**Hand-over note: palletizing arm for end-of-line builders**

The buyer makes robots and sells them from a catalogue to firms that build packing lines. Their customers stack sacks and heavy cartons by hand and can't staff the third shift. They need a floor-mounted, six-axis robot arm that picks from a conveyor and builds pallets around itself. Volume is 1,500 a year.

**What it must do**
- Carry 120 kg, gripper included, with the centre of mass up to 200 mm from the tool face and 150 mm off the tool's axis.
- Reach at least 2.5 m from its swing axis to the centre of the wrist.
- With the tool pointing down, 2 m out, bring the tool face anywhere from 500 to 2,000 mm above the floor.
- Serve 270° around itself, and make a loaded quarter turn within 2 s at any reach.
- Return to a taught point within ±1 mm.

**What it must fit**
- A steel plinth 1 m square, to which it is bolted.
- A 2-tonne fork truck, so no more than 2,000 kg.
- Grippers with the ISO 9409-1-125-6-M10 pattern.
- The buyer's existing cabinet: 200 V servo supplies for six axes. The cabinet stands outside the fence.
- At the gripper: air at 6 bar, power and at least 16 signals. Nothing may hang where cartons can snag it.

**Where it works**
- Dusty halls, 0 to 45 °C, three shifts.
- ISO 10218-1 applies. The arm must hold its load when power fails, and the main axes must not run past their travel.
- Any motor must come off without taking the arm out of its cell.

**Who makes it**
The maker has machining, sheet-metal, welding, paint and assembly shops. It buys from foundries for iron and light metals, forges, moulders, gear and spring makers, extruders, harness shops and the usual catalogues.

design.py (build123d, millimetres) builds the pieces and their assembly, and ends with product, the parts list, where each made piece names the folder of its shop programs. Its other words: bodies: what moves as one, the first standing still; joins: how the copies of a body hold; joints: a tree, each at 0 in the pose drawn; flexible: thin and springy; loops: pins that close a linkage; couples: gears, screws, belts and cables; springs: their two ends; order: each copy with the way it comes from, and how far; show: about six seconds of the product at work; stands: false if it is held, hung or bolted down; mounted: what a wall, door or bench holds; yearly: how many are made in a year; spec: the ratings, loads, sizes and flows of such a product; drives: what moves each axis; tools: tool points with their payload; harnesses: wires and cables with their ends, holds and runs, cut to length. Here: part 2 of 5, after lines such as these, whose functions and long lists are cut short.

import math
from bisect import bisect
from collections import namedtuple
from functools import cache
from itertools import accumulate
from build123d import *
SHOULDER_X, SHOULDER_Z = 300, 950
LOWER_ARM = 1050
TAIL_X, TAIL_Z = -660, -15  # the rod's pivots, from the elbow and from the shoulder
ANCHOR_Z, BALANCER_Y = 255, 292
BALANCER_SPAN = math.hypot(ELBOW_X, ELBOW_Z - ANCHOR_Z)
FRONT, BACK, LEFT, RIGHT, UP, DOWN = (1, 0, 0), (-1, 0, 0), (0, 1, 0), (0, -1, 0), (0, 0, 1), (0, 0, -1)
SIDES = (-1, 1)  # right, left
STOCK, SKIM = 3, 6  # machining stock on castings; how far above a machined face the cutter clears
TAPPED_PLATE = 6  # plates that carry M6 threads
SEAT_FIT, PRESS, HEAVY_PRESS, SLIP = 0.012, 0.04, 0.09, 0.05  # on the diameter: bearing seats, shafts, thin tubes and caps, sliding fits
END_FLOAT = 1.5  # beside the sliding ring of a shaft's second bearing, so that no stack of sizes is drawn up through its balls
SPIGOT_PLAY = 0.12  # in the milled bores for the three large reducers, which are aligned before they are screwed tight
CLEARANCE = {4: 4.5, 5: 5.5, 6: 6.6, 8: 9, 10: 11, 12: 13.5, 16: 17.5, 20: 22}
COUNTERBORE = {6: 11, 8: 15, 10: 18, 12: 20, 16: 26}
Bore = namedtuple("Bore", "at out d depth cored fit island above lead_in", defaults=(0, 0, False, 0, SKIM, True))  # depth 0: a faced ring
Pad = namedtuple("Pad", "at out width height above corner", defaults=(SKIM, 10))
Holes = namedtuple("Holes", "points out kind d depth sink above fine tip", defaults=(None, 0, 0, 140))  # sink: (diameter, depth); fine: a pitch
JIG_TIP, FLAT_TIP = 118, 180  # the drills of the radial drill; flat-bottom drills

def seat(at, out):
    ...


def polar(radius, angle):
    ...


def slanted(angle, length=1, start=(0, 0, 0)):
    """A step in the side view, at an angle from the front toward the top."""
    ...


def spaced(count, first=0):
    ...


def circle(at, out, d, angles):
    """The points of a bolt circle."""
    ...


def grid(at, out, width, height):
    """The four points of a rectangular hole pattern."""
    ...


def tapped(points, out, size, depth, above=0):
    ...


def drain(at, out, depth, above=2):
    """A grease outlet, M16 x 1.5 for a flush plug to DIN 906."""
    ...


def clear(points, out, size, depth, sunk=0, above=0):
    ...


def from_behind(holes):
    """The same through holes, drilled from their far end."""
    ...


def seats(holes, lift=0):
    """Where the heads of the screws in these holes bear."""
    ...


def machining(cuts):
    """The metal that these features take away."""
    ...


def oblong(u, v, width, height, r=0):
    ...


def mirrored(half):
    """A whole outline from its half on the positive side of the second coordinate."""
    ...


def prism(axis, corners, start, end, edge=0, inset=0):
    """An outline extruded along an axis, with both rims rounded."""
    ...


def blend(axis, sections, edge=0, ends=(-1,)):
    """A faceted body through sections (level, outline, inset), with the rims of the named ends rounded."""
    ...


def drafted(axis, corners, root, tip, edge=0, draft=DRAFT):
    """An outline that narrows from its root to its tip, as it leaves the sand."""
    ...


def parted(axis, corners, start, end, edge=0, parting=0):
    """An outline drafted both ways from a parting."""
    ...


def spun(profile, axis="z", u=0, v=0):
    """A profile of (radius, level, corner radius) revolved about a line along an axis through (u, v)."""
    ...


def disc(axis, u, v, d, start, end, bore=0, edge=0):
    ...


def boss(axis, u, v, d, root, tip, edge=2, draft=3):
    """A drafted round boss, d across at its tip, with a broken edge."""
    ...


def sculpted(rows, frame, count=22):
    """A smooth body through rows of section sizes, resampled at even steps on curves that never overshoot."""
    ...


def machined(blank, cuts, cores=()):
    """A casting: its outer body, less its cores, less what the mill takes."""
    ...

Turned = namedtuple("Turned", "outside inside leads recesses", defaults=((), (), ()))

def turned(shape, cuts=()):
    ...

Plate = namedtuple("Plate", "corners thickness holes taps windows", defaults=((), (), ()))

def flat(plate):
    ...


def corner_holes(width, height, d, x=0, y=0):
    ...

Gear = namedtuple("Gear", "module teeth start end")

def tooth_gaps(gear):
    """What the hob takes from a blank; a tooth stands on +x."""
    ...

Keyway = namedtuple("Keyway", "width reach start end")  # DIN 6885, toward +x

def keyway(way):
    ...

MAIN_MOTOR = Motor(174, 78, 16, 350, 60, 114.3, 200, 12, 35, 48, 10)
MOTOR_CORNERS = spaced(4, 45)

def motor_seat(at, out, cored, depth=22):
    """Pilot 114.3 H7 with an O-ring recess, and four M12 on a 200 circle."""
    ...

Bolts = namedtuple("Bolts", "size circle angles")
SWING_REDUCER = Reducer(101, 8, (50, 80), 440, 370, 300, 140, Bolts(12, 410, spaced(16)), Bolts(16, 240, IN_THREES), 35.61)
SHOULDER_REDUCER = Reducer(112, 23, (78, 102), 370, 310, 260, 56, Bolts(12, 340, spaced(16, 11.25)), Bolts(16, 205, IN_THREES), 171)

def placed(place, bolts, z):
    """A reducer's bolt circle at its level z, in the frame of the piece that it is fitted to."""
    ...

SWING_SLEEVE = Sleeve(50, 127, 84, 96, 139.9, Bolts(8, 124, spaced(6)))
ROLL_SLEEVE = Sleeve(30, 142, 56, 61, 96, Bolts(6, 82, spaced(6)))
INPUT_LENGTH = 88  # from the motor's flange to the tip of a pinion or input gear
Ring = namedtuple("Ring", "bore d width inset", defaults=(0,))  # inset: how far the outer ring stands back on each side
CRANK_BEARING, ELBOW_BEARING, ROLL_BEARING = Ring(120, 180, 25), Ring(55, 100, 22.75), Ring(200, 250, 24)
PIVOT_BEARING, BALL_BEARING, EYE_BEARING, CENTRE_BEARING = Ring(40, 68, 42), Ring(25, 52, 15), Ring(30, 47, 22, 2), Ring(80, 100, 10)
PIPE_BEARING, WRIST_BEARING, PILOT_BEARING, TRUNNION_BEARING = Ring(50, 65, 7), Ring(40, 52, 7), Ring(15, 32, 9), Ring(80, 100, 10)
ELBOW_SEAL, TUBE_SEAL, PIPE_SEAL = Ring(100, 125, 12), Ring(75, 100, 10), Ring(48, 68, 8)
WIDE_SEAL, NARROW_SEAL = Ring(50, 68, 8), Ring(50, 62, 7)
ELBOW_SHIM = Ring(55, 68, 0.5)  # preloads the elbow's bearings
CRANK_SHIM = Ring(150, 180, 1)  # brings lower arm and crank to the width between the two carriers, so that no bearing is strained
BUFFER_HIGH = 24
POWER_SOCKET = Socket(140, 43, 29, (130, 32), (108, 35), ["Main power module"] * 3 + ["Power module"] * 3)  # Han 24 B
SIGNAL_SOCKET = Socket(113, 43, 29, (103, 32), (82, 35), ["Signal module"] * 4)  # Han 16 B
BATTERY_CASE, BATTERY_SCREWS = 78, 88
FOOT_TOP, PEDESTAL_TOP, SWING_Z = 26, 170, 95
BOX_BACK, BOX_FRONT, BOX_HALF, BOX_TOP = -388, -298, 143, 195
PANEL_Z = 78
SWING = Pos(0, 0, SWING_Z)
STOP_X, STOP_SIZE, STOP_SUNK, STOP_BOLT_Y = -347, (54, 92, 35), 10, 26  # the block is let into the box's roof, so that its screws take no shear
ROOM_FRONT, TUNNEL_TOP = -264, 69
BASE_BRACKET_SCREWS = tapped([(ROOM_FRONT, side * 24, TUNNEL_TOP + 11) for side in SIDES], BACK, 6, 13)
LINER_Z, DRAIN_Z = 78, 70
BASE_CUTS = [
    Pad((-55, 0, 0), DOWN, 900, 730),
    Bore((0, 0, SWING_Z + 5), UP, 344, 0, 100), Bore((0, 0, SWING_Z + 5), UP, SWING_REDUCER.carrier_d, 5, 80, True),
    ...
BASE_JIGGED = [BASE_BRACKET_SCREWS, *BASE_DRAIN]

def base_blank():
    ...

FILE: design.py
def base_cores():
    """The connector room, the cable tunnel to the centre and the hollow under the hub."""
    with BuildPart() as core:
        add(prism("x", oblong(0, PANEL_Z, 240, 112, 10), BOX_BACK - 30, BOX_BACK + 20))
        add(prism("y", [(BOX_BACK + 16, 14, 6), (ROOM_FRONT, 14, 6), (ROOM_FRONT, 150, 6), (-316, 150, 6), (-316, 164, 6), (BOX_BACK + 16, 164, 6)], -124, 124))
        add(prism("x", oblong(0, (TUNNEL_TOP - 30) / 2, 92, TUNNEL_TOP + 30, 3), -304, 0))
        add(spun([(0, -30), (148, -30), (146, 48, 8), (84, 48, 8), (82, 71, 6), (39, 71), (39, SWING_Z + 8), (0, SWING_Z + 8)]))
        add(prism("x", oblong(0, DRAIN_Z, 32, 32, 10), 46, 100), mode=Mode.SUBTRACT)
    return [core.part]


def make_base():
    return machined(base_blank(), [*BASE_CUTS, *BASE_JIGGED], base_cores())


BASE_SOCKETS = {"Power socket": (POWER_SOCKET, (-51, -28)), "Base socket": (SIGNAL_SOCKET, (-64, 28))}  # on the panel
BATTERY_AT, AIR_INLET, EARTH_AT = (72, 0), (7, 34), (12, 4)
EARTH_LUG = 2  # the ring terminal with its toothed washer
PANEL_UNIT_HOLES = [*(h for socket, at in BASE_SOCKETS.values() for h in corner_holes(*socket.screws, 4, *at)), *corner_holes(BATTERY_SCREWS, BATTERY_SCREWS, 4, *BATTERY_AT)]
CONNECTOR_PANEL = Plate(
    oblong(0, 0, 280, 132, 4), TAPPED_PLATE, [*corner_holes(262, 100, CLEARANCE[6]), (*AIR_INLET, 16.5)], [*PANEL_UNIT_HOLES, (*EARTH_AT, 6)],
    [*(oblong(*at, *socket.window, 2) for socket, at in BASE_SOCKETS.values()), oblong(*BATTERY_AT, BATTERY_CASE + 1, BATTERY_CASE + 1, 12)])


def make_connector_panel():
    return flat(CONNECTOR_PANEL)


STOP_BLOCK = oblong(0, 0, *STOP_SIZE[:2], 6)
STOP_SCREWS = clear([(0, side * STOP_BOLT_Y, STOP_SIZE[2]) for side in SIDES], UP, 12, STOP_SIZE[2], 13)


def make_stop_block():
    return machined(prism("z", STOP_BLOCK, 0, STOP_SIZE[2]), [STOP_SCREWS])


# An angle 40 x 40 x 6 hugs the tunnel's mouth. Its clip is closed round the cables outside the base; both screws face the panel's opening
ANGLE_LEG, ANGLE_HALF, ANGLE_Z = 40, 42, TUNNEL_TOP - TAPPED_PLATE - 1
ANGLE_SCREWS = clear([(0, z - ANGLE_Z, y) for _, y, z in BASE_BRACKET_SCREWS.points], BACK, 6, TAPPED_PLATE)
ANGLE_CLIP = tapped([(26, 0, 34)], RIGHT, 6, TAPPED_PLATE + 2)


def make_base_bracket():
    corners = [(0, 0), (ANGLE_LEG, 0), (ANGLE_LEG, TAPPED_PLATE), (TAPPED_PLATE, TAPPED_PLATE), (TAPPED_PLATE, ANGLE_LEG), (0, ANGLE_LEG)]
    return machined(prism("z", corners, -ANGLE_HALF, ANGLE_HALF), [ANGLE_SCREWS, ANGLE_CLIP])


# ---------------------------------------------------------------- axis 1: table, gears and cable tube
TABLE_D, TABLE_BOTTOM, TABLE_TOP = 576, 175, 200
FOOT_BOLTS = Bolts(16, 506, [15, 90, 104, 132, 158, 184, 256, 270, 345])
FOOT_DOWELS = [145, 325]
TABLE_SCREWS = clear(placed(SWING, SWING_REDUCER.case_bolts, TABLE_TOP - SWING_Z), UP, 12, 25, 13)
TABLE_DOWELS = Holes(circle((0, 0, TABLE_TOP), UP, FOOT_BOLTS.circle, FOOT_DOWELS), UP, "ream", 12, 15)
TABLE_CUTS = [
    Bore((0, 0, TABLE_BOTTOM), DOWN, TABLE_D + 8, 0, 356), Bore((0, 0, TABLE_BOTTOM), DOWN, SWING_REDUCER.case_d + SPIGOT_PLAY, 25.5, 356, True),
    Bore((0, 0, TABLE_TOP), UP, TABLE_D + 8, 0, 356), TABLE_SCREWS, TABLE_DOWELS,
    tapped(circle((0, 0, TABLE_TOP), UP, FOOT_BOLTS.circle, [0, *FOOT_BOLTS.angles]), UP, 16, 29)]


def table_blank():
    return spun([(181, TABLE_BOTTOM - STOCK), (TABLE_D / 2, TABLE_BOTTOM - STOCK), (TABLE_D / 2 - 1, TABLE_TOP + STOCK), (182, TABLE_TOP + STOCK)])


def make_table():
    return machined(table_blank(), TABLE_CUTS)


# The pinion of axes 1 and 4 stands on its tip; its mouth faces the motor. Gears
PINION_TEETH, SWING_TEETH, ROLL_TEETH = Gear(2.5, 22, 0, 22), Gear(2.5, 106, 0, 18), Gear(2.5, 50, 0, 18)
PINION_FLOOR, PINION_UNDERCUT = INPUT_LENGTH - MAIN_MOTOR.reach, 6  # the keyway's tool runs out into the undercut, which takes its chip
PINION = Turned([(60, 22), (44, 35), (54, 80)], [(9, PINION_FLOOR), (MAIN_MOTOR.shaft, 80)], recesses=[(43.5, PINION_FLOOR + 0.5, PINION_FLOOR + PINION_UNDERCUT)])
PINION_KEYWAY = Keyway(10, 20.8, PINION_FLOOR + PINION_UNDERCUT / 2, 80)
SWING_GEAR = Turned([(270, 18)], [(SWING_SLEEVE.spigot, 8), (CENTRE_BEARING.d - SEAT_FIT, 18)])
ROLL_GEAR = Turned([(130, 18)], [(ROLL_SLEEVE.spigot, 18 - PIPE_BEARING.width), (PIPE_BEARING.d - SEAT_FIT, 18)])
SWING_GEAR_SCREWS = clear(placed(Pos(), SWING_SLEEVE.bolts, 18), UP, 8, 18, 9)
ROLL_GEAR_SCREWS = clear(placed(Pos(), ROLL_SLEEVE.bolts, 18), UP, 6, 18, 7)


def centres(a, b):
    return a.module * (a.teeth + b.teeth) / 2


def gear_wheel(blank, teeth, cuts=(), way=None):
    with BuildPart() as wheel:
        add(turned(blank, cuts))
        add(tooth_gaps(teeth), mode=Mode.SUBTRACT)
        if way:
            add(keyway(way), mode=Mode.SUBTRACT)
    return wheel.part


def make_pinion():
    return gear_wheel(PINION, PINION_TEETH, way=PINION_KEYWAY)


def make_swing_gear():
    return gear_wheel(SWING_GEAR, SWING_TEETH, [SWING_GEAR_SCREWS])


def make_roll_gear():
    return gear_wheel(ROLL_GEAR, ROLL_TEETH, [ROLL_GEAR_SCREWS])


TUBE_Z = 82
# The seal's track passes the centre bearing with 2.5 mm all round, and the bearing's seat enters after the turret's dowels have
CABLE_TUBE = Turned([(TUBE_SEAL.bore, 143), (CENTRE_BEARING.bore - SEAT_FIT, 158 + END_FLOAT), (86, 164), (80 + HEAVY_PRESS, 186)], [(68, 186)], (0, 143))


def make_cable_tube():
    return turned(CABLE_TUBE)


# ---------------------------------------------------------------- turret, about the shoulder
SWING_X, SOLE_Z = -SHOULDER_X, TABLE_TOP - SHOULDER_Z
FLANGE_TOP, CEILING_Z, DECK_Z = SOLE_Z + 30, SOLE_Z + 46, SOLE_Z + 65
SWING_MOTOR_ANGLE = 222
SWING_MOTOR_AT = tuple(Vector(SWING_X, 0, SOLE_Z + 108) + Vector(*polar(centres(PINION_TEETH, SWING_TEETH), SWING_MOTOR_ANGLE)))
CHEEK_IN, CHEEK_OUT, HOOD_Y, CARRIER_Y = 115, 222, 250, 62
WALL, ROOM_FLOOR = 13, -598
CHEEK_SEAT = CARRIER_Y + SHOULDER_REDUCER.flange[0]
CHEEK = [(-238, FLANGE_TOP - 14, 12), (-238, -60, 300), (-218, 222, 232), (228, 222, 215), (212, -190, 200), (88, -610, 30), (-152, -610, 15), (-152, FLANGE_TOP - 14, 12)]
HAUNCH, HAUNCH_IN = [(-260, -715, 30), (-130, -715, 30), (-20, -600, 30), (-120, -470, 60), (-260, -400, 30)], 176  # the walls thicken where the moment turns into the foot
HOOD = [(-246, 62, 8), (-240, 124, 14), (-170, 160, 30), (-85, 218, 150), (85, 218, 150), (170, 160, 30), (240, 124, 14), (246, 62, 8)]
ANCHOR_LUG = [(-66, 190, 6), (-44, 304, 40), (44, 304, 40), (66, 190, 6)]
TAPER, TAPER_Z = [(-60, 224), (-250, 186), (-250, 240), (-60, 240)], (-170, 62)  # each cheek narrows toward its back, and its wall follows
CABLE_PORT, PORT_D = (-120, -345), 90  # x and z of the hole in each wall, which passes the motors' angle plugs
PORTS = {side: (CABLE_PORT[0], side * CHEEK_OUT, CABLE_PORT[1]) for side in SIDES}
SHOULDER_DRIVES = {side: seat((0, side * CARRIER_Y, 0), (0, side, 0)) for side in SIDES}
FOOT_SCREWS = clear(circle((SWING_X, 0, FLANGE_TOP), UP, FOOT_BOLTS.circle, FOOT_BOLTS.angles), UP, 16, 30, 13, 2)
# The stop dog, a soft steel bar in a slot of the sole, meets the stop block at 167 degrees each way. It bears the drive's peak torque (140 N/mm2);
# a runaway at full speed and reach (3.6 kJ) bends it by some 55 degrees, and it is then drawn out and renewed
DOG_START, DOG_END, DOG_WIDTH, DOG_THICK, DOG_BOSS = 226, 368, 50, 20, 45
DOG_HOLE = clear([(FOOT_BOLTS.circle / 2, 0, DOG_THICK)], UP, 16, DOG_THICK)
DOG_SCREW = clear([(SWING_X + FOOT_BOLTS.circle / 2, 0, SOLE_Z + DOG_BOSS)], UP, 16, DOG_BOSS - DOG_THICK, 13, 2)
DRIVER_HOLES = Holes([(x, y, ROOM_FLOOR) for x, y, _ in FOOT_SCREWS.points + DOG_SCREW.points if x > -150], UP, "drill", 30, 18)  # over the front foot screws
ANCHOR_CIRCLE = 62
# Buffers end the travel: axis 2 at -69 and 79 degrees, axis 3 at 31, and the parallelogram 63 degrees off square as it opens
# and 64 as it folds, which also ends the fall of axis 3.
BACK_STOP, RISE_STOP, OPEN_STOP, FOLD_STOP = -69, 31, 63, -64
RELIEF_FOOT, RELIEF_SLANT = (60, 0, 225), 120.5  # the face of the lower arm that lies over the crank


def under_relief(lean, along, y):
    """The seat of a buffer that this face meets at a lean of the arm."""
    arm, way = Rot(0, lean, 0) * Pos(0, y, 0), RELIEF_SLANT - lean - 90
    touch = tuple((arm * Pos(*slanted(RELIEF_SLANT, along, RELIEF_FOOT))).position)
    return tapped([slanted(way, -BUFFER_HIGH, touch)], slanted(way), 10, 19)


def buffer_ledge(buffer, *corners):
    """The side view of a ledge: its top, square to the buffer, and then the corners of its root from the front to the back."""
    (x, _, z), (u, _, v) = buffer.points[0], buffer.out
    return [(x - 29 * v, z + 29 * u, 5), (x + 29 * v, z - 29 * u, 5), *corners]


RIB_FOOT, RIB_SLANT = (-412, 166, -560), 42  # the slope on the left rib
FRONT_BUFFER, RISE_BUFFER = tapped([(335, 0, -166)], UP, 10, 19), tapped([slanted(RIB_SLANT, 56, RIB_FOOT)], slanted(RIB_SLANT + 90), 10, 19)
BACK_BUFFER = under_relief(BACK_STOP, 88, 138)
BRACKET_SCREWS = tapped([(-238, -180, z) for z in (-445, -415)], BACK, 8, 14)
BRACKET_PADS = {side: tapped([(x, side * (CHEEK_OUT + 2), z) for x in (-40, 80) for z in (-248, -370)], (0, side, 0), 8, 12) for side in SIDES}
DECK_PORTS = tapped([(-470, 20, DECK_Z), (-350, 95, DECK_Z)], UP, 10, 20)  # grease inlet and vent of axis 1
TURRET_THREAD = tapped([(-137, -CHEEK_OUT, -520)], RIGHT, 12, 14, 1)
TURRET_JIGGED = [DECK_PORTS, RISE_BUFFER, BACK_BUFFER, TURRET_THREAD]
TURRET_CUTS = [
    Bore((SWING_X, 0, SOLE_Z), DOWN, 560, 0, 380), Bore((SWING_X, 0, CEILING_Z), DOWN, 104, 0, 70),
    Bore((SWING_X, 0, CEILING_Z), DOWN, 80, 22, 70, True),
    Holes(circle((SWING_X, 0, SOLE_Z), UP, FOOT_BOLTS.circle, FOOT_DOWELS), DOWN, "ream", 12, 17),
    Pad((SWING_X + DOG_START + 28, 0, SOLE_Z + DOG_THICK), DOWN, 68, DOG_WIDTH + 0.2, DOG_THICK + STOCK + 1, 6),
    Pad(SWING_MOTOR_AT, UP, 178, 178), *motor_seat(SWING_MOTOR_AT, UP, 66), DRIVER_HOLES, DOG_SCREW, FOOT_SCREWS,
    Bore(FRONT_BUFFER.points[0], UP, 54, above=12), FRONT_BUFFER,
    Pad((-238, -178, -430), BACK, 76, 60), BRACKET_SCREWS]
for side in SIDES:
    out = (0, side, 0)
    TURRET_CUTS += [
        Pad((0, side * HOOD_Y, 185), out, 520, 270), Bore((0, side * CHEEK_SEAT, 0), out, 376, 0, 300),
        Bore((0, side * CHEEK_SEAT, 0), out, SHOULDER_REDUCER.case_d + SPIGOT_PLAY, 27, 300, True),
        tapped(placed(SHOULDER_DRIVES[side], SHOULDER_REDUCER.case_bolts, SHOULDER_REDUCER.flange[0]), out, 12, 29),
        Bore((0, side * HOOD_Y, ANCHOR_Z), out, 40, 22, 0, True),
        tapped(circle((0, side * HOOD_Y, ANCHOR_Z), out, ANCHOR_CIRCLE, MOTOR_CORNERS), out, 8, 16),
        tapped([(x, side * HOOD_Y, 96) for x in (-216, 216)], out, 16, 22),
        Bore(PORTS[side], out, PORT_D, WALL + 1, PORT_D - 10), *(Bore(at, out, 24) for at in BRACKET_PADS[side].points), BRACKET_PADS[side]]


def turret_room():
    """The space between the turret's walls."""
    with BuildPart() as room:
        add(prism("y", [(-222, ROOM_FLOOR, 12), (78, ROOM_FLOOR, 16), (198, -186, 100), (202, -70, 10), (-222, -70, 10)], WALL - CHEEK_OUT, CHEEK_OUT - WALL, 8))
        add(disc("y", 0, 0, 424, -CHEEK_OUT, CHEEK_OUT), mode=Mode.SUBTRACT)
        add(prism("y", [(-300, -560), (60, -560), (170, -169), (400, -169), (400, 400), (-300, 400)], -CHEEK_IN, CHEEK_IN))
        add(prism("x", oblong(0, (DECK_Z - 150) / 2, 296, -150 - DECK_Z, 12), -300, -200))
        add(disc("z", SWING_X, 0, 400, DECK_Z, -570, edge=8))
        add([drafted("y", HAUNCH, side * (CHEEK_OUT - 5), side * HAUNCH_IN, 6, 12) for side in SIDES], mode=Mode.SUBTRACT)
        add([prism("z", [(x, side * (y - WALL)) for x, y in TAPER], TAPER_Z[0] - WALL, TAPER_Z[1]) for side in SIDES], mode=Mode.SUBTRACT)
    return room.part


@cache
def turret_blank():
    mx, my, mz = SWING_MOTOR_AT
    with BuildPart() as turret:
        add(blend("y", [(-CHEEK_OUT, CHEEK, 1), (-190, CHEEK), (190, CHEEK), (CHEEK_OUT, CHEEK, 1)], 8, (0, -1)))
        add(disc("z", SWING_X, 0, 436, DECK_Z - 5, -600) & prism("z", oblong(-120, 0, 200, 420), SOLE_Z, 0))
        add(turret_room(), mode=Mode.SUBTRACT)
        add(spun([(0, SOLE_Z - STOCK), (275, SOLE_Z - STOCK), (275, FLANGE_TOP, 4), (226, FLANGE_TOP, 6), (222, DECK_Z, 10), (0, DECK_Z)], "z", SWING_X))
        add(prism("y", [(-432, -730, 5), (-432, -650, 8), (-225, -505, 5), (-225, -730, 5)], 2 - CHEEK_OUT, -199, 4))
        rib_top = slanted(RIB_SLANT, 250, RIB_FOOT)[::2]
        add(prism("y", [(RIB_FOOT[0], -730, 5), (*RIB_FOOT[::2], 8), (*rib_top, 5), (rib_top[0], -730, 5)], 140, 194, 4))
        add(prism("y", buffer_ledge(BACK_BUFFER, (-205, 100, 5), (-205, -30, 5), (-296, 66, 12)), CHEEK_IN + 1, 162, 2))
        add(prism("z", oblong(SWING_X + 243, 0, 66, 96, 8), SOLE_Z + 2, SOLE_Z + DOG_BOSS))
        add(disc("z", mx, my, 156, DECK_Z - 20, mz - 8))
        add(prism("z", oblong(mx, my, 174, 174, 20), mz - 16, mz + STOCK))
        add(prism("z", mirrored([(372, 48, 30), (215, 196, 20), (198, 196, 7)]), -196, -169, 6))  # shelf for the forward buffer
        add(prism("y", [(184, -190), (350, -190), (176, -320)], -10, 10))
        add(disc("z", 335, 0, 50, -175, -163))
        add(prism("x", oblong(-180, -430, 56, 52, 6), -241, -230))
        for side in SIDES:
            add(prism("z", [(x, side * y) for x, y in TAPER], *TAPER_Z), mode=Mode.SUBTRACT)
            add(drafted("y", HOOD, side * 192, side * (HOOD_Y + STOCK)))
            add(drafted("y", ANCHOR_LUG, side * 204, side * (HOOD_Y + STOCK)))
            add([boss("y", x, z, 18, side * 214, side * (CHEEK_OUT + 5)) for x, _, z in BRACKET_PADS[side].points])
            add(spun([(0, side * 100), (152, side * 100), (152, side * (CHEEK_SEAT + STOCK)), (190, side * (CHEEK_SEAT + STOCK)), (194, side * 270), (0, side * 270)], "y"), mode=Mode.SUBTRACT)
            add(boss("y", *CABLE_PORT, PORT_D - 9, side * 240, side * 195, 0), mode=Mode.SUBTRACT)
        add(spun([(0, SOLE_Z - 9), (198, SOLE_Z - 9), (195, CEILING_Z + 2, 8), (52, CEILING_Z + 2), (49, CEILING_Z - STOCK), (0, CEILING_Z - STOCK)], "z", SWING_X), mode=Mode.SUBTRACT)
        add([disc("z", SWING_X, 0, 73, SOLE_Z, DECK_Z + 5), disc("z", mx, my, 68, SOLE_Z, mz + 9)], mode=Mode.SUBTRACT)
    return turret.part


def make_turret():
    return machined(turret_blank(), [*TURRET_CUTS, *TURRET_JIGGED])


def make_stop_dog():
    return machined(prism("x", oblong(0, DOG_THICK / 2, DOG_WIDTH, DOG_THICK), DOG_START, DOG_END), [DOG_HOLE])


TURRET_BRACKET = Plate(oblong(105, 0, 242, 52, 6), TAPPED_PLATE, [(0, side * 15, CLEARANCE[8]) for side in SIDES], [(215, 0, 6)])


def make_turret_bracket():
    return flat(TURRET_BRACKET)


# The motor plate lies on the reducer's flange at z = 0.
PLATE_PARTING, PLATE_RIM, PLATE_TOP = 17, 22, 48
PLATE_SCREWS = clear(placed(Pos(), SHOULDER_REDUCER.case_bolts, PLATE_RIM), UP, 12, PLATE_RIM)
PLATE_PORTS = tapped([(0, side * 108, PLATE_TOP - 8) for side in SIDES], UP, 6, 9)  # grease inlet and vent; the outlet is in the hub beyond the reducer
MOTOR_PLATE_CUTS = [
    Bore((0, 0, 0), DOWN, 380, 0, 296), Bore((0, 0, 0), DOWN, SHOULDER_REDUCER.case_d + SPIGOT_PLAY, 11, 280, True),
    Bore((0, 0, PLATE_RIM), UP, 380, 0, island=316), Pad((0, 0, PLATE_TOP), UP, 190, 190), *motor_seat((0, 0, PLATE_TOP), UP, 66), PLATE_SCREWS,
    *(Bore(at, UP, 22) for at in PLATE_PORTS.points), PLATE_PORTS, Holes(PLATE_PORTS.points, UP, "drill", 4, 26)]


def motor_plate_blank():
    with BuildPart() as plate:
        add(spun([(0, PLATE_PARTING), (140, PLATE_PARTING, 4), (151, 5, 4), (152, -STOCK), (184.4, -STOCK), (185, PLATE_PARTING), (184.6, PLATE_RIM + STOCK, 2),
                  (156, PLATE_RIM + STOCK, 3), (132, PLATE_TOP - 6, 8), (0, PLATE_TOP - 6)]))
        add(drafted("z", oblong(0, 0, 182, 182, 20), 30, PLATE_TOP + STOCK))
        add(boss("z", 0, 0, 68, 60, 10, 0), mode=Mode.SUBTRACT)
    return plate.part


def make_motor_plate():
    return machined(motor_plate_blank(), MOTOR_PLATE_CUTS)


# ---------------------------------------------------------------- lower arm: shoulder at the origin, elbow on +z
ARM_FRAME = Plane(origin=(0, 0, 0), x_dir=UP, z_dir=BACK)
ARM_PARTING = 40
# height, right and left side, front and back (toward the back), fullness of back and front, parting
ARM_ROWS = [(z, -half, half, -front, back, full, 3.6, -ARM_PARTING) for z, half, front, back, full in (
    (232, 132, 140, 6, 4), (250, 152, 160, 24, 4), (300, 160, 176, 44, 4), (400, 162, 182, 76, 4.5), (480, 161, 182, 86, 6), (580, 158, 178, 72, 7),
    (700, 156, 165, 56, 7), (800, 165, 142, 50, 7), (900, 182, 108, 54, 7), (980, 191, 84, 62, 7), (1040, 192, 74, 68, 7))]
# height, right and left side, front and back, corner radius at the front and the back
ARM_ROOM = [(z, [(-back, right, small), (front, right, large), (front, left, large), (-back, left, small)]) for z, right, left, front, back, large, small in (
    (186, -95, 4, 125, 74, 24, 20), (300, -96, 4, 145, 76, 34, 24), (355, -98, 5, 154, 66, 46, 44), (405, -136, 6, 162, 60, 64, 52), (480, -147, 50, 167, 68, 74, 48),
    (560, -146, 140, 167, 62, 84, 50), (690, -143, 143, 154, 42, 80, 44), (770, -146, 146, 137, 14, 74, 44), (835, -122, 122, 116, -20, 46, 36), (875, -54, 54, 100, -25, 24, 20), (935, -48, 48, 92, -25, 22, 20))]
HUB_D, HUB_LEFT, EAR_D, EAR_IN, EAR_OUT = 376, 20, 184, 135, 195
HUB_WEB = 26  # it leads the arm's side moment, 6 kN m at the peak of axis 1, to the carrier's screws
NECK_BLEND = [(-142, 122, 14), (-103, 164, 100)]  # the neck's back runs out into the hub's rim
NECK = [(-103, 60, 14), *NECK_BLEND, (-103, 405, 120), (-55, 540, 14), (120, 480, 14), (165, 230, 200), (176, 60, 14)]
FORK_GAP = [(-150, 650, 22), (-54, 742, 60), (11, 845, 60), (11, 900, 38), (220, 908, 22), (220, 1200, 22), (-150, 1200, 22)]
FORK_PLAN = [(-46, 600), (46, 600), (EAR_IN + 1, 850, 160), (EAR_IN + 1, 1250), (-EAR_IN - 1, 1250), (-EAR_IN - 1, 850, 160)]
BELLY_RELIEF = [(-70, 745), (11, 872), (-70, 872)]  # the elbow housing clears the fork until 5 degrees past its stop
CRANK_RELIEF = [(-260, 560, 32), (*slanted(RELIEF_SLANT, 283, RELIEF_FOOT)[::2], 60), (*RELIEF_FOOT[::2], 32), (RELIEF_FOOT[0], 100, 32), (-260, 100, 32)]
# A web in each hub shuts the reducer's bore. Used grease leaves the pocket before it through a rib, to a plug in the hub's rim
DRAIN_SLANT, ARM_DRAIN_Y, CRANK_DRAIN_Y, HUB_POCKET = -60, -46, 44, 28
ARM_DRAIN = drain(slanted(DRAIN_SLANT, HUB_D / 2 - 1, (0, ARM_DRAIN_Y, 0)), slanted(DRAIN_SLANT), 126)
CRANK_DRAIN = drain(slanted(DRAIN_SLANT, HUB_D / 2 - 1.5, (0, CRANK_DRAIN_Y, 0)), slanted(DRAIN_SLANT), 160)
STUB_CIRCLE, EAR_MIDDLE = 134, (EAR_IN + EAR_OUT) / 2
ARM_PLATE_AT, ARM_STOP = (-100, -46, 318), (200, 0, 315)
ARM_PLATE_SCREWS = tapped(grid(ARM_PLATE_AT, BACK, 90, 124), BACK, 6, 12)
ARM_TOP_SCREWS = tapped([(8, side * 25, 876) for side in SIDES], BACK, 8, 13)
# Two hard polyurethane rings lie square to the belly of the elbow housing where it meets them. The peak of a drive presses them in by some 4 mm, 1.5 degrees.
STOP_RING, STOP_RING_SOLE, BELLY_SLANT = Ring(COUNTERBORE[8], 40, 18), 3, 9.5
STOP_RING_WAY = 90 + OPEN_STOP - BELLY_SLANT
STOP_RING_SEATS = tapped([slanted(STOP_RING_WAY, -STOP_RING.width, (-5.5, side * 84, 872.5)) for side in SIDES], slanted(STOP_RING_WAY), 8, 15)
ARM_PLUGS = [tapped([at], BACK, 12, 16) for at in ((-51, -62, 712), (-74, 96, 535))]
LOWER_ARM_JIGGED = [*ARM_DRAIN, STOP_RING_SEATS]
EAR_NIPPLES = tapped([(-88, side * EAR_MIDDLE, LOWER_ARM + 12) for side in SIDES], BACK, 6, 9)
LOWER_ARM_CUTS = [
    Bore((0, -CARRIER_Y - 6, 0), RIGHT, 316, 0, 250), Bore((0, -CARRIER_Y - 6, 0), RIGHT, SHOULDER_REDUCER.carrier_d, 6, 120, True),
    tapped(placed(SHOULDER_DRIVES[-1], SHOULDER_REDUCER.carrier_bolts, 0), RIGHT, 16, 29),
    Bore((0, HUB_LEFT, 0), LEFT, 222, 0, 160), Bore((0, HUB_LEFT, 0), LEFT, CRANK_BEARING.d, CRANK_BEARING.width + CRANK_SHIM.width, 160, True),
    Pad(ARM_PLATE_AT, BACK, 134, 170), ARM_PLATE_SCREWS, Pad((8, 0, 890), BACK, 90, 64), ARM_TOP_SCREWS,
    Pad(ARM_STOP, FRONT, 110, 90),
    *(cut for holes in ARM_PLUGS for cut in (Bore(holes.points[0], BACK, 22, above=12), holes)),
    *(Bore(at, BACK, 20) for at in EAR_NIPPLES.points), EAR_NIPPLES, Holes(EAR_NIPPLES.points, BACK, "drill", 4, 42)]
for side in SIDES:
    at, out = (0, side * EAR_OUT, LOWER_ARM), (0, side, 0)
    LOWER_ARM_CUTS += [Bore(at, out, EAR_D + 6, 0, 90), Bore(at, out, 100, 62, 90, True), tapped(circle(at, out, STUB_CIRCLE, spaced(6)), out, 8, 18)]


def drain_rib(start, end):
    return Rot(0, -DRAIN_SLANT, 0) * drafted("y", oblong(146, 0, 66, 34), start, end, 3)


def fork_gap():
    with BuildPart() as gap:
        add(prism("y", FORK_GAP, -200, 200))
        add(prism("x", FORK_PLAN, -200, 300), mode=Mode.INTERSECT)
        add(prism("y", BELLY_RELIEF, -EAR_IN - 1, EAR_IN + 1))
    return gap.part

@cache
def lower_arm_blank():
    with BuildPart() as arm:
        add(sculpted(ARM_ROWS, ARM_FRAME, 18))
        add(prism("y", CRANK_RELIEF, 8, 260, 30), mode=Mode.SUBTRACT)
        add(fork_gap(), mode=Mode.SUBTRACT)
        add(prism("y", NECK, -109, HUB_LEFT - 3, 10))
        add(disc("y", 0, 0, HUB_D, 3 - CHEEK_IN, HUB_LEFT, edge=5))
        add([disc("y", 0, LOWER_ARM, EAR_D, side * EAR_IN, side * (EAR_OUT + STOCK), edge=9) for side in SIDES])
        add(drafted("x", oblong(*ARM_STOP[1:], 110, 90, 22), 160, ARM_STOP[0] + STOCK, 6, 14))  # meets the forward buffer
        add(drafted("x", oblong(-132, 712, 30, 56, 6), -30, -64, 2))
        add(drafted("x", oblong(92, 596, 44, 34, 6), -50, -80, 2))
        add(prism("x", oblong(0, 876, 76, 26, 6), 5, 30))
        add(prism("x", oblong(-EAR_IN - 11, LOWER_ARM - 6, 18, 44, 3), -99, -70))  # carries the zero mark
        for place in seats(STOP_RING_SEATS):
            add(place * boss("z", 0, 0, STOP_RING.d + 2, -16, 1, 0))
            add(place * boss("z", 0, 0, STOP_RING.d + 6, 14, 0, 0, 20), mode=Mode.SUBTRACT)
        add([disc("y", 0, LOWER_ARM, 94, -220, 220), disc("y", 0, 0, 324, -130, -CARRIER_Y - 9), disc("y", 0, 0, 130, -80, HUB_POCKET - CARRIER_Y)], mode=Mode.SUBTRACT)
        add(disc("y", 0, 0, 344, -22, 40), mode=Mode.SUBTRACT)
        add(disc("y", 0, 0, 344, HUB_WEB - CARRIER_Y, 10, 256, 12), mode=Mode.SUBTRACT)
        add([disc("y", 0, 0, 214, -24, HUB_LEFT + STOCK, 164), drain_rib(-56, -26)])
        add(Pos(175, 0, 572) * Rot(0, -4, 0) * drafted("x", oblong(0, 0, 76, 120, 8), 12, 0, draft=10), mode=Mode.SUBTRACT)
    return arm.part


def lower_arm_cores():
    with BuildPart() as core:
        add(blend("z", ARM_ROOM))
        add(prism("y", [(66, 262, 24), (128, 262, 24), (136, 560, 24), (-30, 560, 24), (-30, 430, 24)], -128, 128, 20))
        add(prism("x", oblong(ARM_PLATE_AT[1], 272, 70, 196, 14), -140, -60))
        add(prism("x", oblong(0, 909, 76, 40, 6), 10, 50))
        add([place * boss("z", 0, 0, 24, 0, -27, 4, 10) for place in seats(STOP_RING_SEATS)], mode=Mode.SUBTRACT)
    return [core.part]


def make_lower_arm():
    return machined(lower_arm_blank(), [*LOWER_ARM_CUTS, *LOWER_ARM_JIGGED], lower_arm_cores())


def make_stop_ring():
    r, outer, hole = STOP_RING.bore / 2, STOP_RING.d / 2, CLEARANCE[8] / 2
    return spun([(hole, 0), (outer, 0), (outer, STOP_RING.width, 2), (r, STOP_RING.width), (r, STOP_RING_SOLE), (hole, STOP_RING_SOLE)])


ARM_PLATE = Plate(oblong(0, 0, 108, 148, 6), TAPPED_PLATE, corner_holes(90, 124, CLEARANCE[6]), [(-24, 34, 6)])
ARM_BRACKET = Plate(oblong(0, -19, 76, 60, 6), TAPPED_PLATE, [(side * 25, 0, CLEARANCE[8]) for side in SIDES], [(-26, -39, 6)])


def make_arm_plate():
    return flat(ARM_PLATE)


def make_arm_bracket():
    return flat(ARM_BRACKET)


STUB_START, CAP_D, CAP_THICK = 97, 168, 13
EYE_IN = BALANCER_Y - EYE_BEARING.width / 2
ELBOW_STUB = Turned([(d, y - STUB_START) for d, y in (
    (ELBOW_BEARING.bore, 118 + ELBOW_SHIM.width), (ELBOW_SHIM.d, 120), (100 - SLIP, EAR_MIDDLE - 5), (96, EAR_MIDDLE + 5), (100 - SLIP, EAR_OUT),
    (CAP_D, EAR_OUT + CAP_THICK), (54, EYE_IN - 4), (36, EYE_IN), (EYE_BEARING.bore, EYE_IN + 21.8))])
STUB_SCREWS = clear(circle((0, 0, EAR_OUT + CAP_THICK - STUB_START), UP, STUB_CIRCLE, spaced(6)), UP, 8, CAP_THICK, 8)
ELBOW_STUB_CUTS = [STUB_SCREWS, tapped([(0, 0, ELBOW_STUB.outside[-1][1])], UP, 10, 20)]
STUB_GREASE_WAY = [Holes([(48, 0, EAR_MIDDLE - STUB_START)], FRONT, "drill", 8, 96), Holes([(0, 0, 0)], DOWN, "drill", 6, EAR_MIDDLE - STUB_START - 2)]
ANCHOR_START = HOOD_Y - 20
ANCHOR_STUB = Turned([(d, y - ANCHOR_START) for d, y in ((40 - SLIP, HOOD_Y), (82, HOOD_Y + 20), (36, EYE_IN), (EYE_BEARING.bore, EYE_IN + 21.8))])
ANCHOR_SCREWS = clear(circle((0, 0, 40), UP, ANCHOR_CIRCLE, MOTOR_CORNERS), UP, 8, 20, 8)
ANCHOR_STUB_CUTS = [ANCHOR_SCREWS, tapped([(0, 0, ANCHOR_STUB.outside[-1][1])], UP, 10, 20)]
STUB_WASHER = Turned([(36, 5)], [(CLEARANCE[10], 5)])


def make_elbow_stub():
    return turned(ELBOW_STUB, [*ELBOW_STUB_CUTS, *STUB_GREASE_WAY])


def make_anchor_stub():
    return turned(ANCHOR_STUB, ANCHOR_STUB_CUTS)


def make_stub_washer():
    return turned(STUB_WASHER)


# ---------------------------------------------------------------- crank, counterweight and rod
CLEVIS_IN, CLEVIS_OUT, ROD_HALF = 32, 62, 29
PIN_CIRCLE, PIN_AT = 64, (TAIL_X, CLEVIS_OUT, TAIL_Z)
PIN_SCREWS = tapped(circle(PIN_AT, LEFT, PIN_CIRCLE, MOTOR_CORNERS), LEFT, 6, 13)
WEIGHT_X = -735  # the face on which the counterweight is bolted
WEIGHT_BOLTS = [(70, 86), (150, 86), (114, -70), (152, -52)]
WEIGHT_GRIP = 26
WEIGHT_SCREWS = clear([(WEIGHT_X + WEIGHT_GRIP, y, z) for y, z in WEIGHT_BOLTS], FRONT, 16, WEIGHT_GRIP)
CRANK_PARTING = 60
FOLD_BUFFER = under_relief(FOLD_STOP, 226, CRANK_PARTING)
CRANK_BLEND = 70  # the arm's upper edge runs into the buffer's ledge and into the hub's rim with this radius
CRANK_LEDGE = [(-457, 55, CRANK_BLEND), *((x, z, 9) for x, z, _ in buffer_ledge(FOLD_BUFFER)), (-342, 56, CRANK_BLEND)]
CRANK_ARM = [(-20, -150, 20), (-270, -92, 200), (-722, -84, 10), (-722, 54, 10), *CRANK_LEDGE, (-182, 70, CRANK_BLEND), (-134, 126, 10), (-20, 96, 20)]
CRANK_CHEEK = [(TAIL_X + x, TAIL_Z + z, r) for x, z, r in ((-68, -88, 10), (-10, -88, 20), (56, 11, 40), (30, 52, 30), (-40, 52, 30), (-68, 10, 30))]  # of its clevis
CRANK_JIGGED = [*CRANK_DRAIN, FOLD_BUFFER]
CRANK_CUTS = [
    Bore((0, CARRIER_Y + 6, 0), LEFT, 316, 0, 250), Bore((0, CARRIER_Y + 6, 0), LEFT, SHOULDER_REDUCER.carrier_d, 6, 60, True),
    Bore((0, CARRIER_Y, 0), LEFT, 60, HUB_POCKET, above=1), tapped(placed(SHOULDER_DRIVES[1], SHOULDER_REDUCER.carrier_bolts, 0), LEFT, 16, 28),
    Bore(PIN_AT, LEFT, 80, above=30), Bore(PIN_AT, LEFT, 50, 33, 0, True, above=1), PIN_SCREWS,
    Bore((0, HUB_LEFT - 24, 0), RIGHT, 136, 0, 60), Bore((0, HUB_LEFT - 24, 0), RIGHT, 164, 24, 0, True, CRANK_BEARING.bore),
    Bore((TAIL_X, -CLEVIS_OUT, TAIL_Z), RIGHT, 70), Bore((TAIL_X, -CLEVIS_OUT, TAIL_Z), RIGHT, 50, 33, 0, True, above=1),
    Pad((WEIGHT_X, 104, 10), BACK, 170, 230), from_behind(WEIGHT_SCREWS),
    Pad((WEIGHT_X + WEIGHT_GRIP + 11, 110, 70), UP, 22, 140, 44), Pad((WEIGHT_X + WEIGHT_GRIP + 11, 135, -38), DOWN, 22, 90, 56)]


@cache
def crank_blank():
    with BuildPart() as crank:
        add(prism("y", CRANK_CHEEK, -CLEVIS_OUT - 2, CRANK_PARTING, 5))
        add([disc("y", TAIL_X, TAIL_Z, 112, -CLEVIS_IN, CLEVIS_IN), prism("y", oblong(TAIL_X, TAIL_Z + 40, 200, 128), -CLEVIS_IN, CLEVIS_IN)], mode=Mode.SUBTRACT)
        add(spun([(0, -7), (63, -7), (64, 17), (68, 17), (69, 24), (186, 24, 5), (HUB_D / 2, CRANK_PARTING), (186, CHEEK_IN - 3, 5), (0, CHEEK_IN - 3)], "y"))
        add(parted("y", CRANK_ARM, CLEVIS_IN, 88, 6, CRANK_PARTING))
        add(prism("x", oblong(105, 10, 140, 200, 12), WEIGHT_X - STOCK, WEIGHT_X + 28))
        add(drafted("y", oblong(-400, -16, 340, 96, 30), 92, CRANK_PARTING + 1, 8, 5), mode=Mode.SUBTRACT)
        add([boss("y", 0, 0, 324, 130, CARRIER_Y + 9, 0), boss("y", 0, 0, 70, 80, CRANK_PARTING + 1, 0), boss("y", 0, 0, 76, -20, 20)], mode=Mode.SUBTRACT)
        add(spun([(122, 10), (126, 52, 6), (166, 52, 6), (170, 10)], "y"), mode=Mode.SUBTRACT)
        add(drain_rib(56, 27))
    return crank.part


def make_crank():
    return machined(crank_blank(), [*CRANK_CUTS, *CRANK_JIGGED])


WEIGHT_HALF, SLOT_HALF, BLOCK_OUT = 265, 45, 350
WEIGHT_MIDDLE = [(-964, 234, 22), (-992, 101, 22), (-712, -150, 22), (-682, -128, 22), (-620, 40, 40), (-626, 128, 40), (-714, 184, 200), (-868, 235, 80)]
WEIGHT_SIDE = [(-902, 229, 20), (-922, 50, 20), (-713, -143, 18), (-688, -124, 18), (-626, 40, 36), (-631, 124, 36), (-717, 179, 196), (-856, 229, 76)]
WEIGHT_SHOULDER = [(-915, 168, 14), (-925, 54, 14), (-713, -141, 14), (-690, -123, 14), (-630, 40, 30), (-640, 96, 30)]
WEIGHT_EDGE = [(-884, 134, 14), (-893, 29, 14), (-714, -138, 12), (-693, -121, 12), (-634, 40, 28), (-645, 84, 28)]
WEIGHT_FLANGE = [(-836, 122, 12), (-848, -4, 20), (-715, -134, 10), (-696, -119, 10), (-638, 40, 20), (-650, 70, 20)]
WEIGHT_SLOT = [(-1050, 40), (-872, 40), (-730, -66), (-700, -66), (-700, -200), (-560, -200), (-560, 300), (-1050, 300)]
WEIGHT_PRINT = (-750, 30)
NOSE_AT = tuple((Rot(0, RISE_STOP, 0) * seats(RISE_BUFFER, BUFFER_HIGH)[0]).position)
NOSE_FACE = [(*slanted(RIB_SLANT - RISE_STOP, along, NOSE_AT)[::2], r) for along, r in ((-26, 14), (32, 8))]
WEIGHT_NOSE = [(-744, -110, 10), *NOSE_FACE, (-624, -118, 60), (-642, 20, 10), (-744, 20, 10)]  # meets the buffer on the turret's rib; its shape behind the weight
BLOCK_BOLTS = [(-802, 72), (-808, 10), (-712, -106)]
WEIGHT_CUTS = [Pad((WEIGHT_X, 104, 9), FRONT, 152, 212), tapped([(WEIGHT_X, y, z) for y, z in WEIGHT_BOLTS], FRONT, 16, 28)]
for side in SIDES:
    WEIGHT_CUTS += [Pad((-742, side * WEIGHT_HALF, -6), (0, side, 0), 236, 280), tapped([(x, side * WEIGHT_HALF, z) for x, z in BLOCK_BOLTS], (0, side, 0), 16, 28)]


@cache
def counterweight_blank():
    with BuildPart() as weight:
        add(blend("y", [(-188, WEIGHT_SIDE), (0, WEIGHT_MIDDLE), (188, WEIGHT_SIDE)], 12, (0, -1)))
        for side in SIDES:
            add(blend("y", [(side * 168, WEIGHT_SHOULDER), (side * 242, WEIGHT_EDGE)], 8))
            add(drafted("y", WEIGHT_FLANGE, side * 230, side * (WEIGHT_HALF + STOCK)))
            relief = [(-872, -6, 3), (-784, -56, 8), (-766, -116, 3), (-872, -116, 3)]
            add(drafted("y", relief, side * 280, side * 130), mode=Mode.SUBTRACT)
        add(prism("y", [(*c, 12) for c in WEIGHT_SLOT], -SLOT_HALF, SLOT_HALF, 10), mode=Mode.SUBTRACT)
        add(prism("z", oblong(WEIGHT_X + STOCK + 100, 57, 200, 250, 4), -200, 116), mode=Mode.SUBTRACT)
        add(drafted("y", WEIGHT_NOSE, 143, 208, 5) & prism("x", [(140, -106), (183, -106, 12), (183, 30), (212, 30), (212, -130), (182, -250), (140, -250)], -800, -500))
        add(prism("x", oblong(0, 100, 160, 120), -990, -969), mode=Mode.SUBTRACT)  # a flat for the piece to stand on
    return weight.part


def counterweight_cores():
    """A pocket from each side keeps the walls thin enough to freeze sound."""
    back, front = [(-790, 178, 14), (-878, 200, 14), (-900, 68, 14), (-776, -22, 10)], [(-712, -100, 10), (-664, 46, 14)]
    cores = []
    for side, inner, start in ((-1, [*back, *front, (-666, 110, 14)], 150), (1, back, 206)):
        with BuildPart() as core:
            add(prism("y", inner, side * 64, side * 166))
            add(prism("y", [(-856, 102, 12), (-862, 44, 12), (-780, -17, 6), (-786, 86, 12)], side * 150, side * 214))
            add(prism("y", [(-858, 104, 14), (-864, 42, 14), back[-1], *front], side * start, side * 224))
            add(disc("y", *WEIGHT_PRINT, 44, side * 210, side * 300))
        cores.append(core.part)
    return cores


def make_counterweight():
    return machined(counterweight_blank(), WEIGHT_CUTS, counterweight_cores())


BLOCK_SEAM = [(-831, 118, 10), (-843, -4, 20), (-716, -130, 20), (-598, -144, 14), (-526, -55, 14), (-632, 62, 30)]
BLOCK_FACE = [(-725, 68, 10), (-736, -82, 14), (-680, -122, 14), (-603, -139, 12), (-532, -55, 12), (-590, -2, 26)]
BLOCK_BOSSES, BLOCK_GRIP = [(-698, -33), (-611, -44)], 17
PLUG_RELIEF = Pad((-545, -WEIGHT_HALF - 20, -60), LEFT, 70, 170, 24)  # the right block's tip passes the plugs of the swing motor by 20 mm


def block_cuts(side):
    out = (0, side, 0)
    floors = [(x, side * (WEIGHT_HALF + BLOCK_GRIP), z) for x, z in BLOCK_BOLTS]
    return [Pad((-685, side * WEIGHT_HALF, -12), (0, -side, 0), 340, 286),
            *(Bore(at, out, 32, above=high) for at, high in zip(floors, (40, 40, 70))), clear(floors, out, 16, BLOCK_GRIP),
            tapped([(x, side * (BLOCK_OUT + 4), z) for x, z in BLOCK_BOSSES], out, 12, 18),
            *(Bore((x, side * (BLOCK_OUT + 4), z), out, 40) for x, z in BLOCK_BOSSES)]


def block_blank(side):
    with BuildPart() as block:
        add(blend("y", [(side * (WEIGHT_HALF - STOCK), BLOCK_SEAM), (side * (WEIGHT_HALF + 10), BLOCK_SEAM, 0.5), (side * (BLOCK_OUT - 2), BLOCK_FACE), (side * BLOCK_OUT, BLOCK_FACE, 5)]))
        add([boss("y", x, z, 32, side * (BLOCK_OUT - 5), side * (BLOCK_OUT + 7)) for x, z in BLOCK_BOSSES])
        for x, z in BLOCK_BOLTS[:2]:
            recess = [(x - 21, z - 23, 7), (x + 52, z - 34, 18), (x + 52, z + 2, 14), (x - 21, z + 24, 7)]
            add(drafted("y", recess, side * (BLOCK_OUT + 5), side * (WEIGHT_HALF + BLOCK_GRIP + 2), 3), mode=Mode.SUBTRACT)
        pocket = [(-734, 56, 14), (-740, -46, 14), (-670, -88, 14), (-612, -104, 14), (-570, -56, 14), (-640, 24, 14)]
        add(drafted("y", pocket, side * (WEIGHT_HALF - 6), side * (WEIGHT_HALF + 54), 8, 5), mode=Mode.SUBTRACT)
    return block.part


def make_right_block():
    return machined(block_blank(-1), [*block_cuts(-1), PLUG_RELIEF])


def make_left_block():
    return machined(block_blank(1), block_cuts(1))


ROD_DEPTH, ROD_EYE = 62, 104
ROD_SHANK = [(z, x, r) for x, z, r in mirrored([(14, 47, 6), (72, ROD_DEPTH / 2, 140), (LOWER_ARM - 72, ROD_DEPTH / 2, 140), (LOWER_ARM - 14, 47, 6)])]
ROD_NIPPLES = [tapped([(50, 0, 0)], FRONT, 6, 8), tapped([(-45, 0, LOWER_ARM)], BACK, 6, 7)]
ROD_CUTS = [cut for port in ROD_NIPPLES for cut in (Bore(port.points[0], port.out, 16, above=9), port, Holes(port.points, port.out, "drill", 4, 20))]
for z in (0, LOWER_ARM):
    ROD_CUTS += [Bore((0, side * ROD_HALF, z), (0, side, 0), ROD_EYE + 8, 0, 54) for side in SIDES[::-1]]
    ROD_CUTS += [Bore((0, ROD_HALF, z), LEFT, PIVOT_BEARING.d - PRESS, 50, 54, True), Bore((0, ROD_HALF - 50, z), LEFT, NARROW_SEAL.d, 8.5, 54, True, above=1, lead_in=False)]


@cache
def rod_blank():
    with BuildPart() as rod:
        add(parted("y", ROD_SHANK, -24, 24, 4))
        for side in SIDES:
            for start, end in ((62, 130), (146, LOWER_ARM - 146), (LOWER_ARM - 130, LOWER_ARM - 62)):
                add(drafted("y", oblong(0, (start + end) / 2, ROD_DEPTH - 19, end - start, 9), side * 26, side * 7, 4, 6), mode=Mode.SUBTRACT)
        for z in (0, LOWER_ARM):
            add(spun([(0, ROD_HALF + STOCK), (ROD_EYE / 2 - 1, ROD_HALF + STOCK, 5), (ROD_EYE / 2, 0), (ROD_EYE / 2 - 1, -ROD_HALF - STOCK, 5), (0, -ROD_HALF - STOCK)], "y", 0, z))
            add([boss("y", 0, z, 55, side * 40, 0, 0, 2) for side in SIDES], mode=Mode.SUBTRACT)
    return rod.part


def make_rod():
    return machined(rod_blank(), ROD_CUTS)


PIN_START = -34
ROD_PIN = Turned([(PIVOT_BEARING.bore, 21 - PIN_START), (50 - SLIP, CLEVIS_OUT - PIN_START), (78, CLEVIS_OUT + 7 - PIN_START)])
ROD_PIN_CUTS = [clear(circle((0, 0, ROD_PIN.outside[-1][1]), UP, PIN_CIRCLE, MOTOR_CORNERS), UP, 6, 7), tapped([(0, 0, 0)], DOWN, 12, 24)]
PIN_CAP = Turned([(50 - SLIP, 40)], [(COUNTERBORE[12], 13), (CLEARANCE[12], 25), (PIVOT_BEARING.bore + 0.1, 40)])


def make_rod_pin():
    return turned(ROD_PIN, ROD_PIN_CUTS)


def make_pin_cap():
    return turned(PIN_CAP)


# ---------------------------------------------------------------- balancer: upper pivot at the origin, rod toward -z
CAN_D, CAN_WALL, CAN_TOP, CAN_BOTTOM, CAN_RIM = 203, 5, -110, -715, 6
CAN_BORE, CAN_LENGTH = CAN_D - 2 * CAN_WALL, CAN_TOP - CAN_BOTTOM - 2 * CAN_RIM
INNER_SPIGOT, OUTER_SPIGOT, SPRING_STEP, SPRING_SEAT = 102, 136, 8, 14
WEAR_BAND, BAND_Z, PISTON_THICK = Ring(CAN_BORE - 3.1, CAN_BORE - 0.1, 9.5), 17, 30
CAN_TUBE = Turned([(CAN_D, CAN_LENGTH)], [(CAN_BORE, CAN_LENGTH)])  # its chamfers open the grooves for the welds and lead the piston in
CAN_HEAD = Turned([(CAN_BORE - 0.2, 6), (CAN_D, 6 + CAN_RIM)])
CAN_NIPPLE = tapped([(0, -80, 6 + CAN_RIM)], UP, 6, 14)
CAN_FOOT = Turned([(CAN_D, CAN_RIM), (CAN_BORE - 0.2, SPRING_SEAT), (OUTER_SPIGOT, SPRING_SEAT + SPRING_STEP), (INNER_SPIGOT, 30)], [(28, 30)])
PULL_ROD_D, PULL_ROD_LENGTH, PULL_ROD_TIP, EYE_NECK, EYE_THICK = 25, 635, 26, 62, 25
PULL_ROD = Turned([(20, PULL_ROD_TIP), (PULL_ROD_D - SLIP, 579), (20, PULL_ROD_LENGTH)])  # its inner end, which rests on the head when the can is off the robot
PULL_ROD_THREADS = {1: (20, 34), -1: (20, 22.5)}  # size and length at the inner and the outer end
LOCK_PIN, LOCK_PIN_Z = Ring(3, 5, 24), 7  # a spring pin through eye and rod keeps the thread from turning
ROD_PIN_HOLE = Holes([(0, 10, LOCK_PIN_Z)], LEFT, "drill", LOCK_PIN.d, 21)
EYE_PIN_HOLE = Holes([(0, EYE_NECK - PULL_ROD_TIP + LOCK_PIN_Z, EYE_THICK / 2)], UP, "drill", LOCK_PIN.d, EYE_THICK + 1)
PISTON = Turned([(INNER_SPIGOT, SPRING_SEAT - SPRING_STEP), (OUTER_SPIGOT, SPRING_SEAT), (CAN_BORE - 1, BAND_Z), (WEAR_BAND.bore, BAND_Z + WEAR_BAND.width + 0.2), (CAN_BORE - 1, PISTON_THICK)],
                [(20.5, PISTON_THICK)])
PISTON_VENTS = Holes(circle((0, 0, PISTON_THICK), UP, 68, spaced(6)), UP, "drill", 22, PISTON_THICK + 1)
PULL_ROD_Z = EYE_NECK - PULL_ROD_TIP - BALANCER_SPAN
PISTON_Z = PULL_ROD_Z + PULL_ROD.outside[1][1]
Spring = namedtuple("Spring", "wire outer coils free foot fitted")
OUTER_SPRING = Spring(16, 170, 11, 616, CAN_BOTTOM + SPRING_SEAT, PISTON_Z - CAN_BOTTOM)  # wound right-handed
INNER_SPRING = Spring(13, 132, 14.5, 600, OUTER_SPRING.foot + SPRING_STEP, OUTER_SPRING.fitted - 2 * SPRING_STEP)  # wound left-handed; 28 N/mm together
SPRINGS = {"Outer spring": OUTER_SPRING, "Inner spring": INNER_SPRING}
CAN_LUG = [(-45, CAN_TOP), (45, CAN_TOP), (45, 20, 4), (28, 36, 4), (-28, 36, 4), (-45, 20, 4)]
ROD_EYE_BLOCK = [(-20, EYE_NECK, 3), (-36, 36, 4), (-36, -20, 4), (-20, -36, 4), (20, -36, 4), (36, -20, 4), (36, 36, 4), (20, EYE_NECK, 3)]
EYE_BORE = [Bore((0, 0, EYE_THICK / 2), UP, 43, EYE_THICK + 0.5, above=1),
            Bore((0, 0, EYE_THICK / 2), UP, EYE_BEARING.d - PRESS, (EYE_THICK + EYE_BEARING.width) / 2 - EYE_BEARING.inset, 43, True, above=1)]
LUG_HOLE = Holes([(-45, 0, 0)], BACK, "drill", 5, 10)  # blind: the eyes' bearings are lined and sealed, and take no grease
# The counterbore takes the run-out of the rod's thread, and the hole's flat floor leaves a wall of 2 to the bearing's seat.
EYE_THREAD = Holes([(0, EYE_NECK, 0)], LEFT, "tap", 20, 30, (20.5, 6), tip=FLAT_TIP)


def make_can_tube():
    return turned(CAN_TUBE)


def make_can_head():
    return turned(CAN_HEAD, [CAN_NIPPLE])


def make_can_foot():
    return turned(CAN_FOOT)


def eye_plate(corners, cuts):
    with BuildPart() as eye:
        add(prism("z", corners, -EYE_THICK / 2, EYE_THICK / 2))
        add(machining(cuts), mode=Mode.SUBTRACT)
    return eye.part


def make_can_lug():
    return eye_plate(CAN_LUG, [*EYE_BORE, LUG_HOLE])


def make_rod_eye():
    return eye_plate(ROD_EYE_BLOCK, [*EYE_BORE, EYE_THREAD, EYE_PIN_HOLE])


def make_pull_rod():
    return turned(PULL_ROD, [ROD_PIN_HOLE])


def make_piston():
    return turned(PISTON, [PISTON_VENTS])


def coil_spring(spring):
    return disc("z", 0, 0, spring.outer, 0, spring.fitted, spring.outer - 2 * spring.wire)


def make_outer_spring():
    return coil_spring(OUTER_SPRING)


def make_inner_spring():
    return coil_spring(INNER_SPRING)


def slit_ring(ring):
    with BuildPart() as band:
        add(disc("z", 0, 0, ring.d, 0, ring.width, ring.bore))
        add(keyway(Keyway(0.8, ring.d, 0, ring.width)), mode=Mode.SUBTRACT)
    return band.part


def make_guide_bush():
    return disc("z", 0, 0, 28, 0, 25, PULL_ROD_D)


# ---------------------------------------------------------------- elbow housing, about the elbow
HOUSING_HALF, ROOM_HALF, BARREL_D, BARREL_BACK, BARREL_FRONT = 130, 114, 280, -60, 248
HOUSING_SIDE = [(-722, 47, 12), (-300, 133, 120), (236, 133, 12), (150, 58, 80), (88, -40, 60), (30, -95, 60), (-80, -91, 100), (-325, -50, 80),
                (-535, -68, 20), (-567, -88, 20), (-680, -84, 60), (-724, -36, 50)]
HOUSING_PLAN = mirrored([(300, HOUSING_HALF + 5), (-312, HOUSING_HALF + 5, 20), (-575, CLEVIS_OUT + STOCK, 40), (-760, CLEVIS_OUT + STOCK)])
HOUSING_ROOM_PLAN = mirrored([(260, ROOM_HALF), (-322, ROOM_HALF, 60), (-560, 46, 30), (-585, CLEVIS_IN, 10), (-760, CLEVIS_IN)])
FLOOR_END_X, FLOOR_END_Z, FLOOR_END_R = -335, -30, 30  # the tail's floor runs out into both walls with this radius
